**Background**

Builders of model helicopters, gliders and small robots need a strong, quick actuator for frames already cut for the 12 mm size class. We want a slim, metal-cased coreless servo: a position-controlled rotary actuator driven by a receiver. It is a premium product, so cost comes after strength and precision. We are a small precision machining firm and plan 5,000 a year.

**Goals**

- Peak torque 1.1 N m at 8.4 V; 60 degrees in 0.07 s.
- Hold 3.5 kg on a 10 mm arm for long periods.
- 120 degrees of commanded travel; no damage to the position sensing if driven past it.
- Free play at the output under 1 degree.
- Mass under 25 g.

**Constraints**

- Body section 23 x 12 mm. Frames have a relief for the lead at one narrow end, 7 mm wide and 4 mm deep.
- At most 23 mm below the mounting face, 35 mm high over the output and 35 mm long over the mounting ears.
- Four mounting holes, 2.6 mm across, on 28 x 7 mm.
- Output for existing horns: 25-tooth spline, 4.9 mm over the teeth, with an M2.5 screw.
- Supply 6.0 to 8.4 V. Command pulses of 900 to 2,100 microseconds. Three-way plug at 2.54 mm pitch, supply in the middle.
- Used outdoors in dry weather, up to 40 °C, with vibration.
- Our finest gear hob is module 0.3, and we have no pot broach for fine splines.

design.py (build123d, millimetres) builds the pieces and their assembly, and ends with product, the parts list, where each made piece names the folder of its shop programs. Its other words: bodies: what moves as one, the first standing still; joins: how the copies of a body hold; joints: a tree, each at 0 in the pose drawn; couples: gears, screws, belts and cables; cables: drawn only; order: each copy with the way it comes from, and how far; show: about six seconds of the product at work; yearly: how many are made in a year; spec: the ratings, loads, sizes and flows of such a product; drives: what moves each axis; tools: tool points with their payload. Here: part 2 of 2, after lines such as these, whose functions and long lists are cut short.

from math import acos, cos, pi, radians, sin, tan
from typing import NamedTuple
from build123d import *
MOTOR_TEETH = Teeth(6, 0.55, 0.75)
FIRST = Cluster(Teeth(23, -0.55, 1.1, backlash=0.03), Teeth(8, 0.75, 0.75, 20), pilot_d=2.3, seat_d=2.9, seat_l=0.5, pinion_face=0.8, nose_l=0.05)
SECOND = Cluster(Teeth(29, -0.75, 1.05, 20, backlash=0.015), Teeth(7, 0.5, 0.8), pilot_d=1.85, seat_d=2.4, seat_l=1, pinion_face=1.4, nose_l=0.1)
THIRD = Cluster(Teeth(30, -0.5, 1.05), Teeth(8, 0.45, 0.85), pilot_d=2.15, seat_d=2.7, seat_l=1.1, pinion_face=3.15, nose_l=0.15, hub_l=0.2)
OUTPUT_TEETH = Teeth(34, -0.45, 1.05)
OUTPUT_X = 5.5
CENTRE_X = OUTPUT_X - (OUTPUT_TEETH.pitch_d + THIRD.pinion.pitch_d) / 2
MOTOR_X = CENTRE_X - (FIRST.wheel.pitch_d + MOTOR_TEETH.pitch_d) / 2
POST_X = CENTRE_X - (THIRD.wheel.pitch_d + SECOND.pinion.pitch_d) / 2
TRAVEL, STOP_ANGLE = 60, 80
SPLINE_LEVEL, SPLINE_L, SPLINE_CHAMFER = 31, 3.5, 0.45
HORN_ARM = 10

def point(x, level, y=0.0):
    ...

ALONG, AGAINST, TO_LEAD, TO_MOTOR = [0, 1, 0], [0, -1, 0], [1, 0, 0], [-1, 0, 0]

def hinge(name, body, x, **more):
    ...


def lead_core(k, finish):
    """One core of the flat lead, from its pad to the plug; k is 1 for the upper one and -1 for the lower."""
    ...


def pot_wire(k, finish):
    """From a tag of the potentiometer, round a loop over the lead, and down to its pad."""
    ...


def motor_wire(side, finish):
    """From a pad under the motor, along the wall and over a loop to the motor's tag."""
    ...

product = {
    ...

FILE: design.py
    "joins": [
        ["Motor-1", "Middle body-1", "glue"], ["Potentiometer-1", "Middle body-1", "glue"],
        ["Motor pinion-1", "Motor shaft-1", "glue"], ["First wheel-1", "First pinion-1", "press"],
        ["Second wheel-1", "Second pinion-1", "press"], ["Third wheel-1", "Third pinion-1", "press"],
        ["Lower bearing outer-1", "Middle body-1", "press"], ["Upper bearing outer-1", "Gear cover-1", "press"],
        ["Centre bush-1", "Middle body-1", "press"], ["Centre bush-2", "Gear cover-1", "press"],
        ["Post bush-1", "Middle body-1", "press"], ["Post bush-2", "Gear cover-1", "press"],
        ["Insulator-1", "Bottom cover-1", "glue"], ["Control board-1", "Insulator-1", "glue"],
    ],
    "joints": [
        hinge("output", "output", OUTPUT_X, range=[-TRAVEL, TRAVEL]),
        hinge("third gear", "third gear", CENTRE_X),
        hinge("second gear", "second gear", POST_X),
        hinge("first gear", "first gear", CENTRE_X),
        hinge("rotor", "rotor", MOTOR_X),
    ],
    "couples": [
        {"follows": "third gear", "drive": "output", "ratio": -OUTPUT_TEETH.count / THIRD.pinion.count, "between": ["Third pinion-1", "Output gear-1"]},
        {"follows": "second gear", "drive": "third gear", "ratio": -THIRD.wheel.count / SECOND.pinion.count, "between": ["Second pinion-1", "Third wheel-1"]},
        {"follows": "first gear", "drive": "second gear", "ratio": -SECOND.wheel.count / FIRST.pinion.count, "between": ["First pinion-1", "Second wheel-1"]},
        {"follows": "rotor", "drive": "first gear", "ratio": -FIRST.wheel.count / MOTOR_TEETH.count, "between": ["Motor pinion-1", "First wheel-1"]},
    ],
    "drives": [{"joint": "output", "by": ["Motor-1", "Motor shaft-1"], "rated": 0.35, "peak": 1.1, "speed": 857, "brake": False}],
    # Supply 6.0 to 8.4 V, 3.7 A at stall through lead and bridge: plug, red and brown cores (26 AWG), J1, the bridge Q1 to Q4 (30 V, 5 A), M1, the red and black motor wires (26 AWG, PTFE).
    # Rail 3.3 V, 10 mA from U2: the controller U1, the thermistor R9, and the potentiometer by its red and black wires; its wiper (white) goes to U1's converter.
    # Command: pulses of 900 to 2100 microseconds on the orange core, through R7 to U1. There is no brake or stop button.
    # U1 folds the drive back to a third after half a second of stall, and to the holding current of 0.73 A while R9, between the motor's cap and the bridge, reads over 70 C.
    # Its firmware is loaded through TP1
    "cables": [
        lead_core(1, "#e8941e plastic"), lead_core(0, "#b01410 plastic"), lead_core(-1, "#40201a plastic"),
        pot_wire(-1, "red plastic"), pot_wire(0, "white plastic"), pot_wire(1, "black plastic"),
        motor_wire(1, "red plastic"), motor_wire(-1, "black plastic"),
    ],
    "order": [
        {"put": ["Middle body-1"]},
        {"put": ["Centre bush-1", "Post bush-1"], "from": ALONG, "travel": 6},
        {"put": ["Lower bearing inner-1", "Lower bearing outer-1"], "from": ALONG, "travel": 8},
        # The motor's tags face the lead's end; its wires leave that angle free by 15 degrees each way
        {"group": "motor", "steps": [
            {"put": ["Motor-1", "Motor cap-1", "Motor tag-1", "Motor tag-2", "Motor shaft-1"]},
            {"put": ["Motor pinion-1"], "from": ALONG, "travel": 4}]},
        {"put": ["@motor"], "from": AGAINST, "travel": 16},
        # Each bush, bore and set of teeth is greased as its gear goes in, 0.1 g in all
        {"group": "first gear", "steps": [{"put": ["First pinion-1"]}, {"put": ["First wheel-1"], "from": AGAINST, "travel": 3}]},
        {"put": ["@first gear"], "from": ALONG, "travel": 6},
        {"group": "second gear", "steps": [{"put": ["Second pinion-1"]}, {"put": ["Second wheel-1"], "from": AGAINST, "travel": 5}]},
        {"put": ["@second gear"], "from": ALONG, "travel": 9},
        # The third wheel lies in the output's neck, so one gripper holds the spline and the other the third gear's upper pivot.
        # Their lead-ins take up one after another: the key in the bearing, the lower pivot in the first gear, then the bush and the second pinion.
        {"group": "last stage", "steps": [
            {"put": ["Output gear-1"]},
            {"group": "third gear", "steps": [{"put": ["Third pinion-1"]}, {"put": ["Third wheel-1"], "from": ALONG, "travel": 4}]},
            {"put": ["@third gear"], "from": TO_MOTOR, "travel": 6}]},
        {"put": ["@last stage"], "from": ALONG, "travel": 14},
        {"group": "cover", "steps": [
            {"put": ["Gear cover-1"]},
            {"put": ["Centre bush-2", "Post bush-2"], "from": AGAINST, "travel": 9},
            {"put": ["Upper bearing inner-1", "Upper bearing outer-1"], "from": AGAINST, "travel": 10}]},
        {"put": ["@cover"], "from": ALONG, "travel": 14},
        # The potentiometer goes on to the key with both at neutral
        {"put": ["Potentiometer-1", "Potentiometer rotor-1", *[f"Potentiometer tag-{k}" for k in (1, 2, 3)]], "from": AGAINST, "travel": 14},
        # The lead has its plug and grommet on when it is soldered to the board, with the five inner wires; a bead of epoxy covers its pads.
        {"group": "bottom", "steps": [
            {"put": ["Bottom cover-1"]},
            {"put": ["Insulator-1"], "from": ALONG, "travel": 10},
            {"put": ["Control board-1"], "from": ALONG, "travel": 10},
            {"put": ["Grommet-1"], "from": ALONG, "travel": 6}]},
        {"put": ["@bottom"], "from": AGAINST, "travel": 10},
        {"put": ["Plug-1", *[f"Plug contact-{k}" for k in (1, 2, 3)]], "from": [0, 0, 1], "travel": 10},
        {"put": [f"Case screw-{k}" for k in (1, 2, 3, 4)], "from": AGAINST, "travel": 25},
    ],
    "show": [{"move": {"output": TRAVEL}, "seconds": 1.5}, {"move": {"output": -TRAVEL}, "seconds": 2.5}, {"move": {"output": 0}, "seconds": 1.5}],
    "tools": [{"on": "Output gear-1", "at": point(OUTPUT_X + HORN_ARM, SPLINE_LEVEL), "payload_kg": 3.5}],
    "spec": {"grams": 20, "volts": 8.4, "loads": [{"joint": "output", "newton_metres": 1.1}], "mates": [["Output gear-1", "M2.5"]]},
}
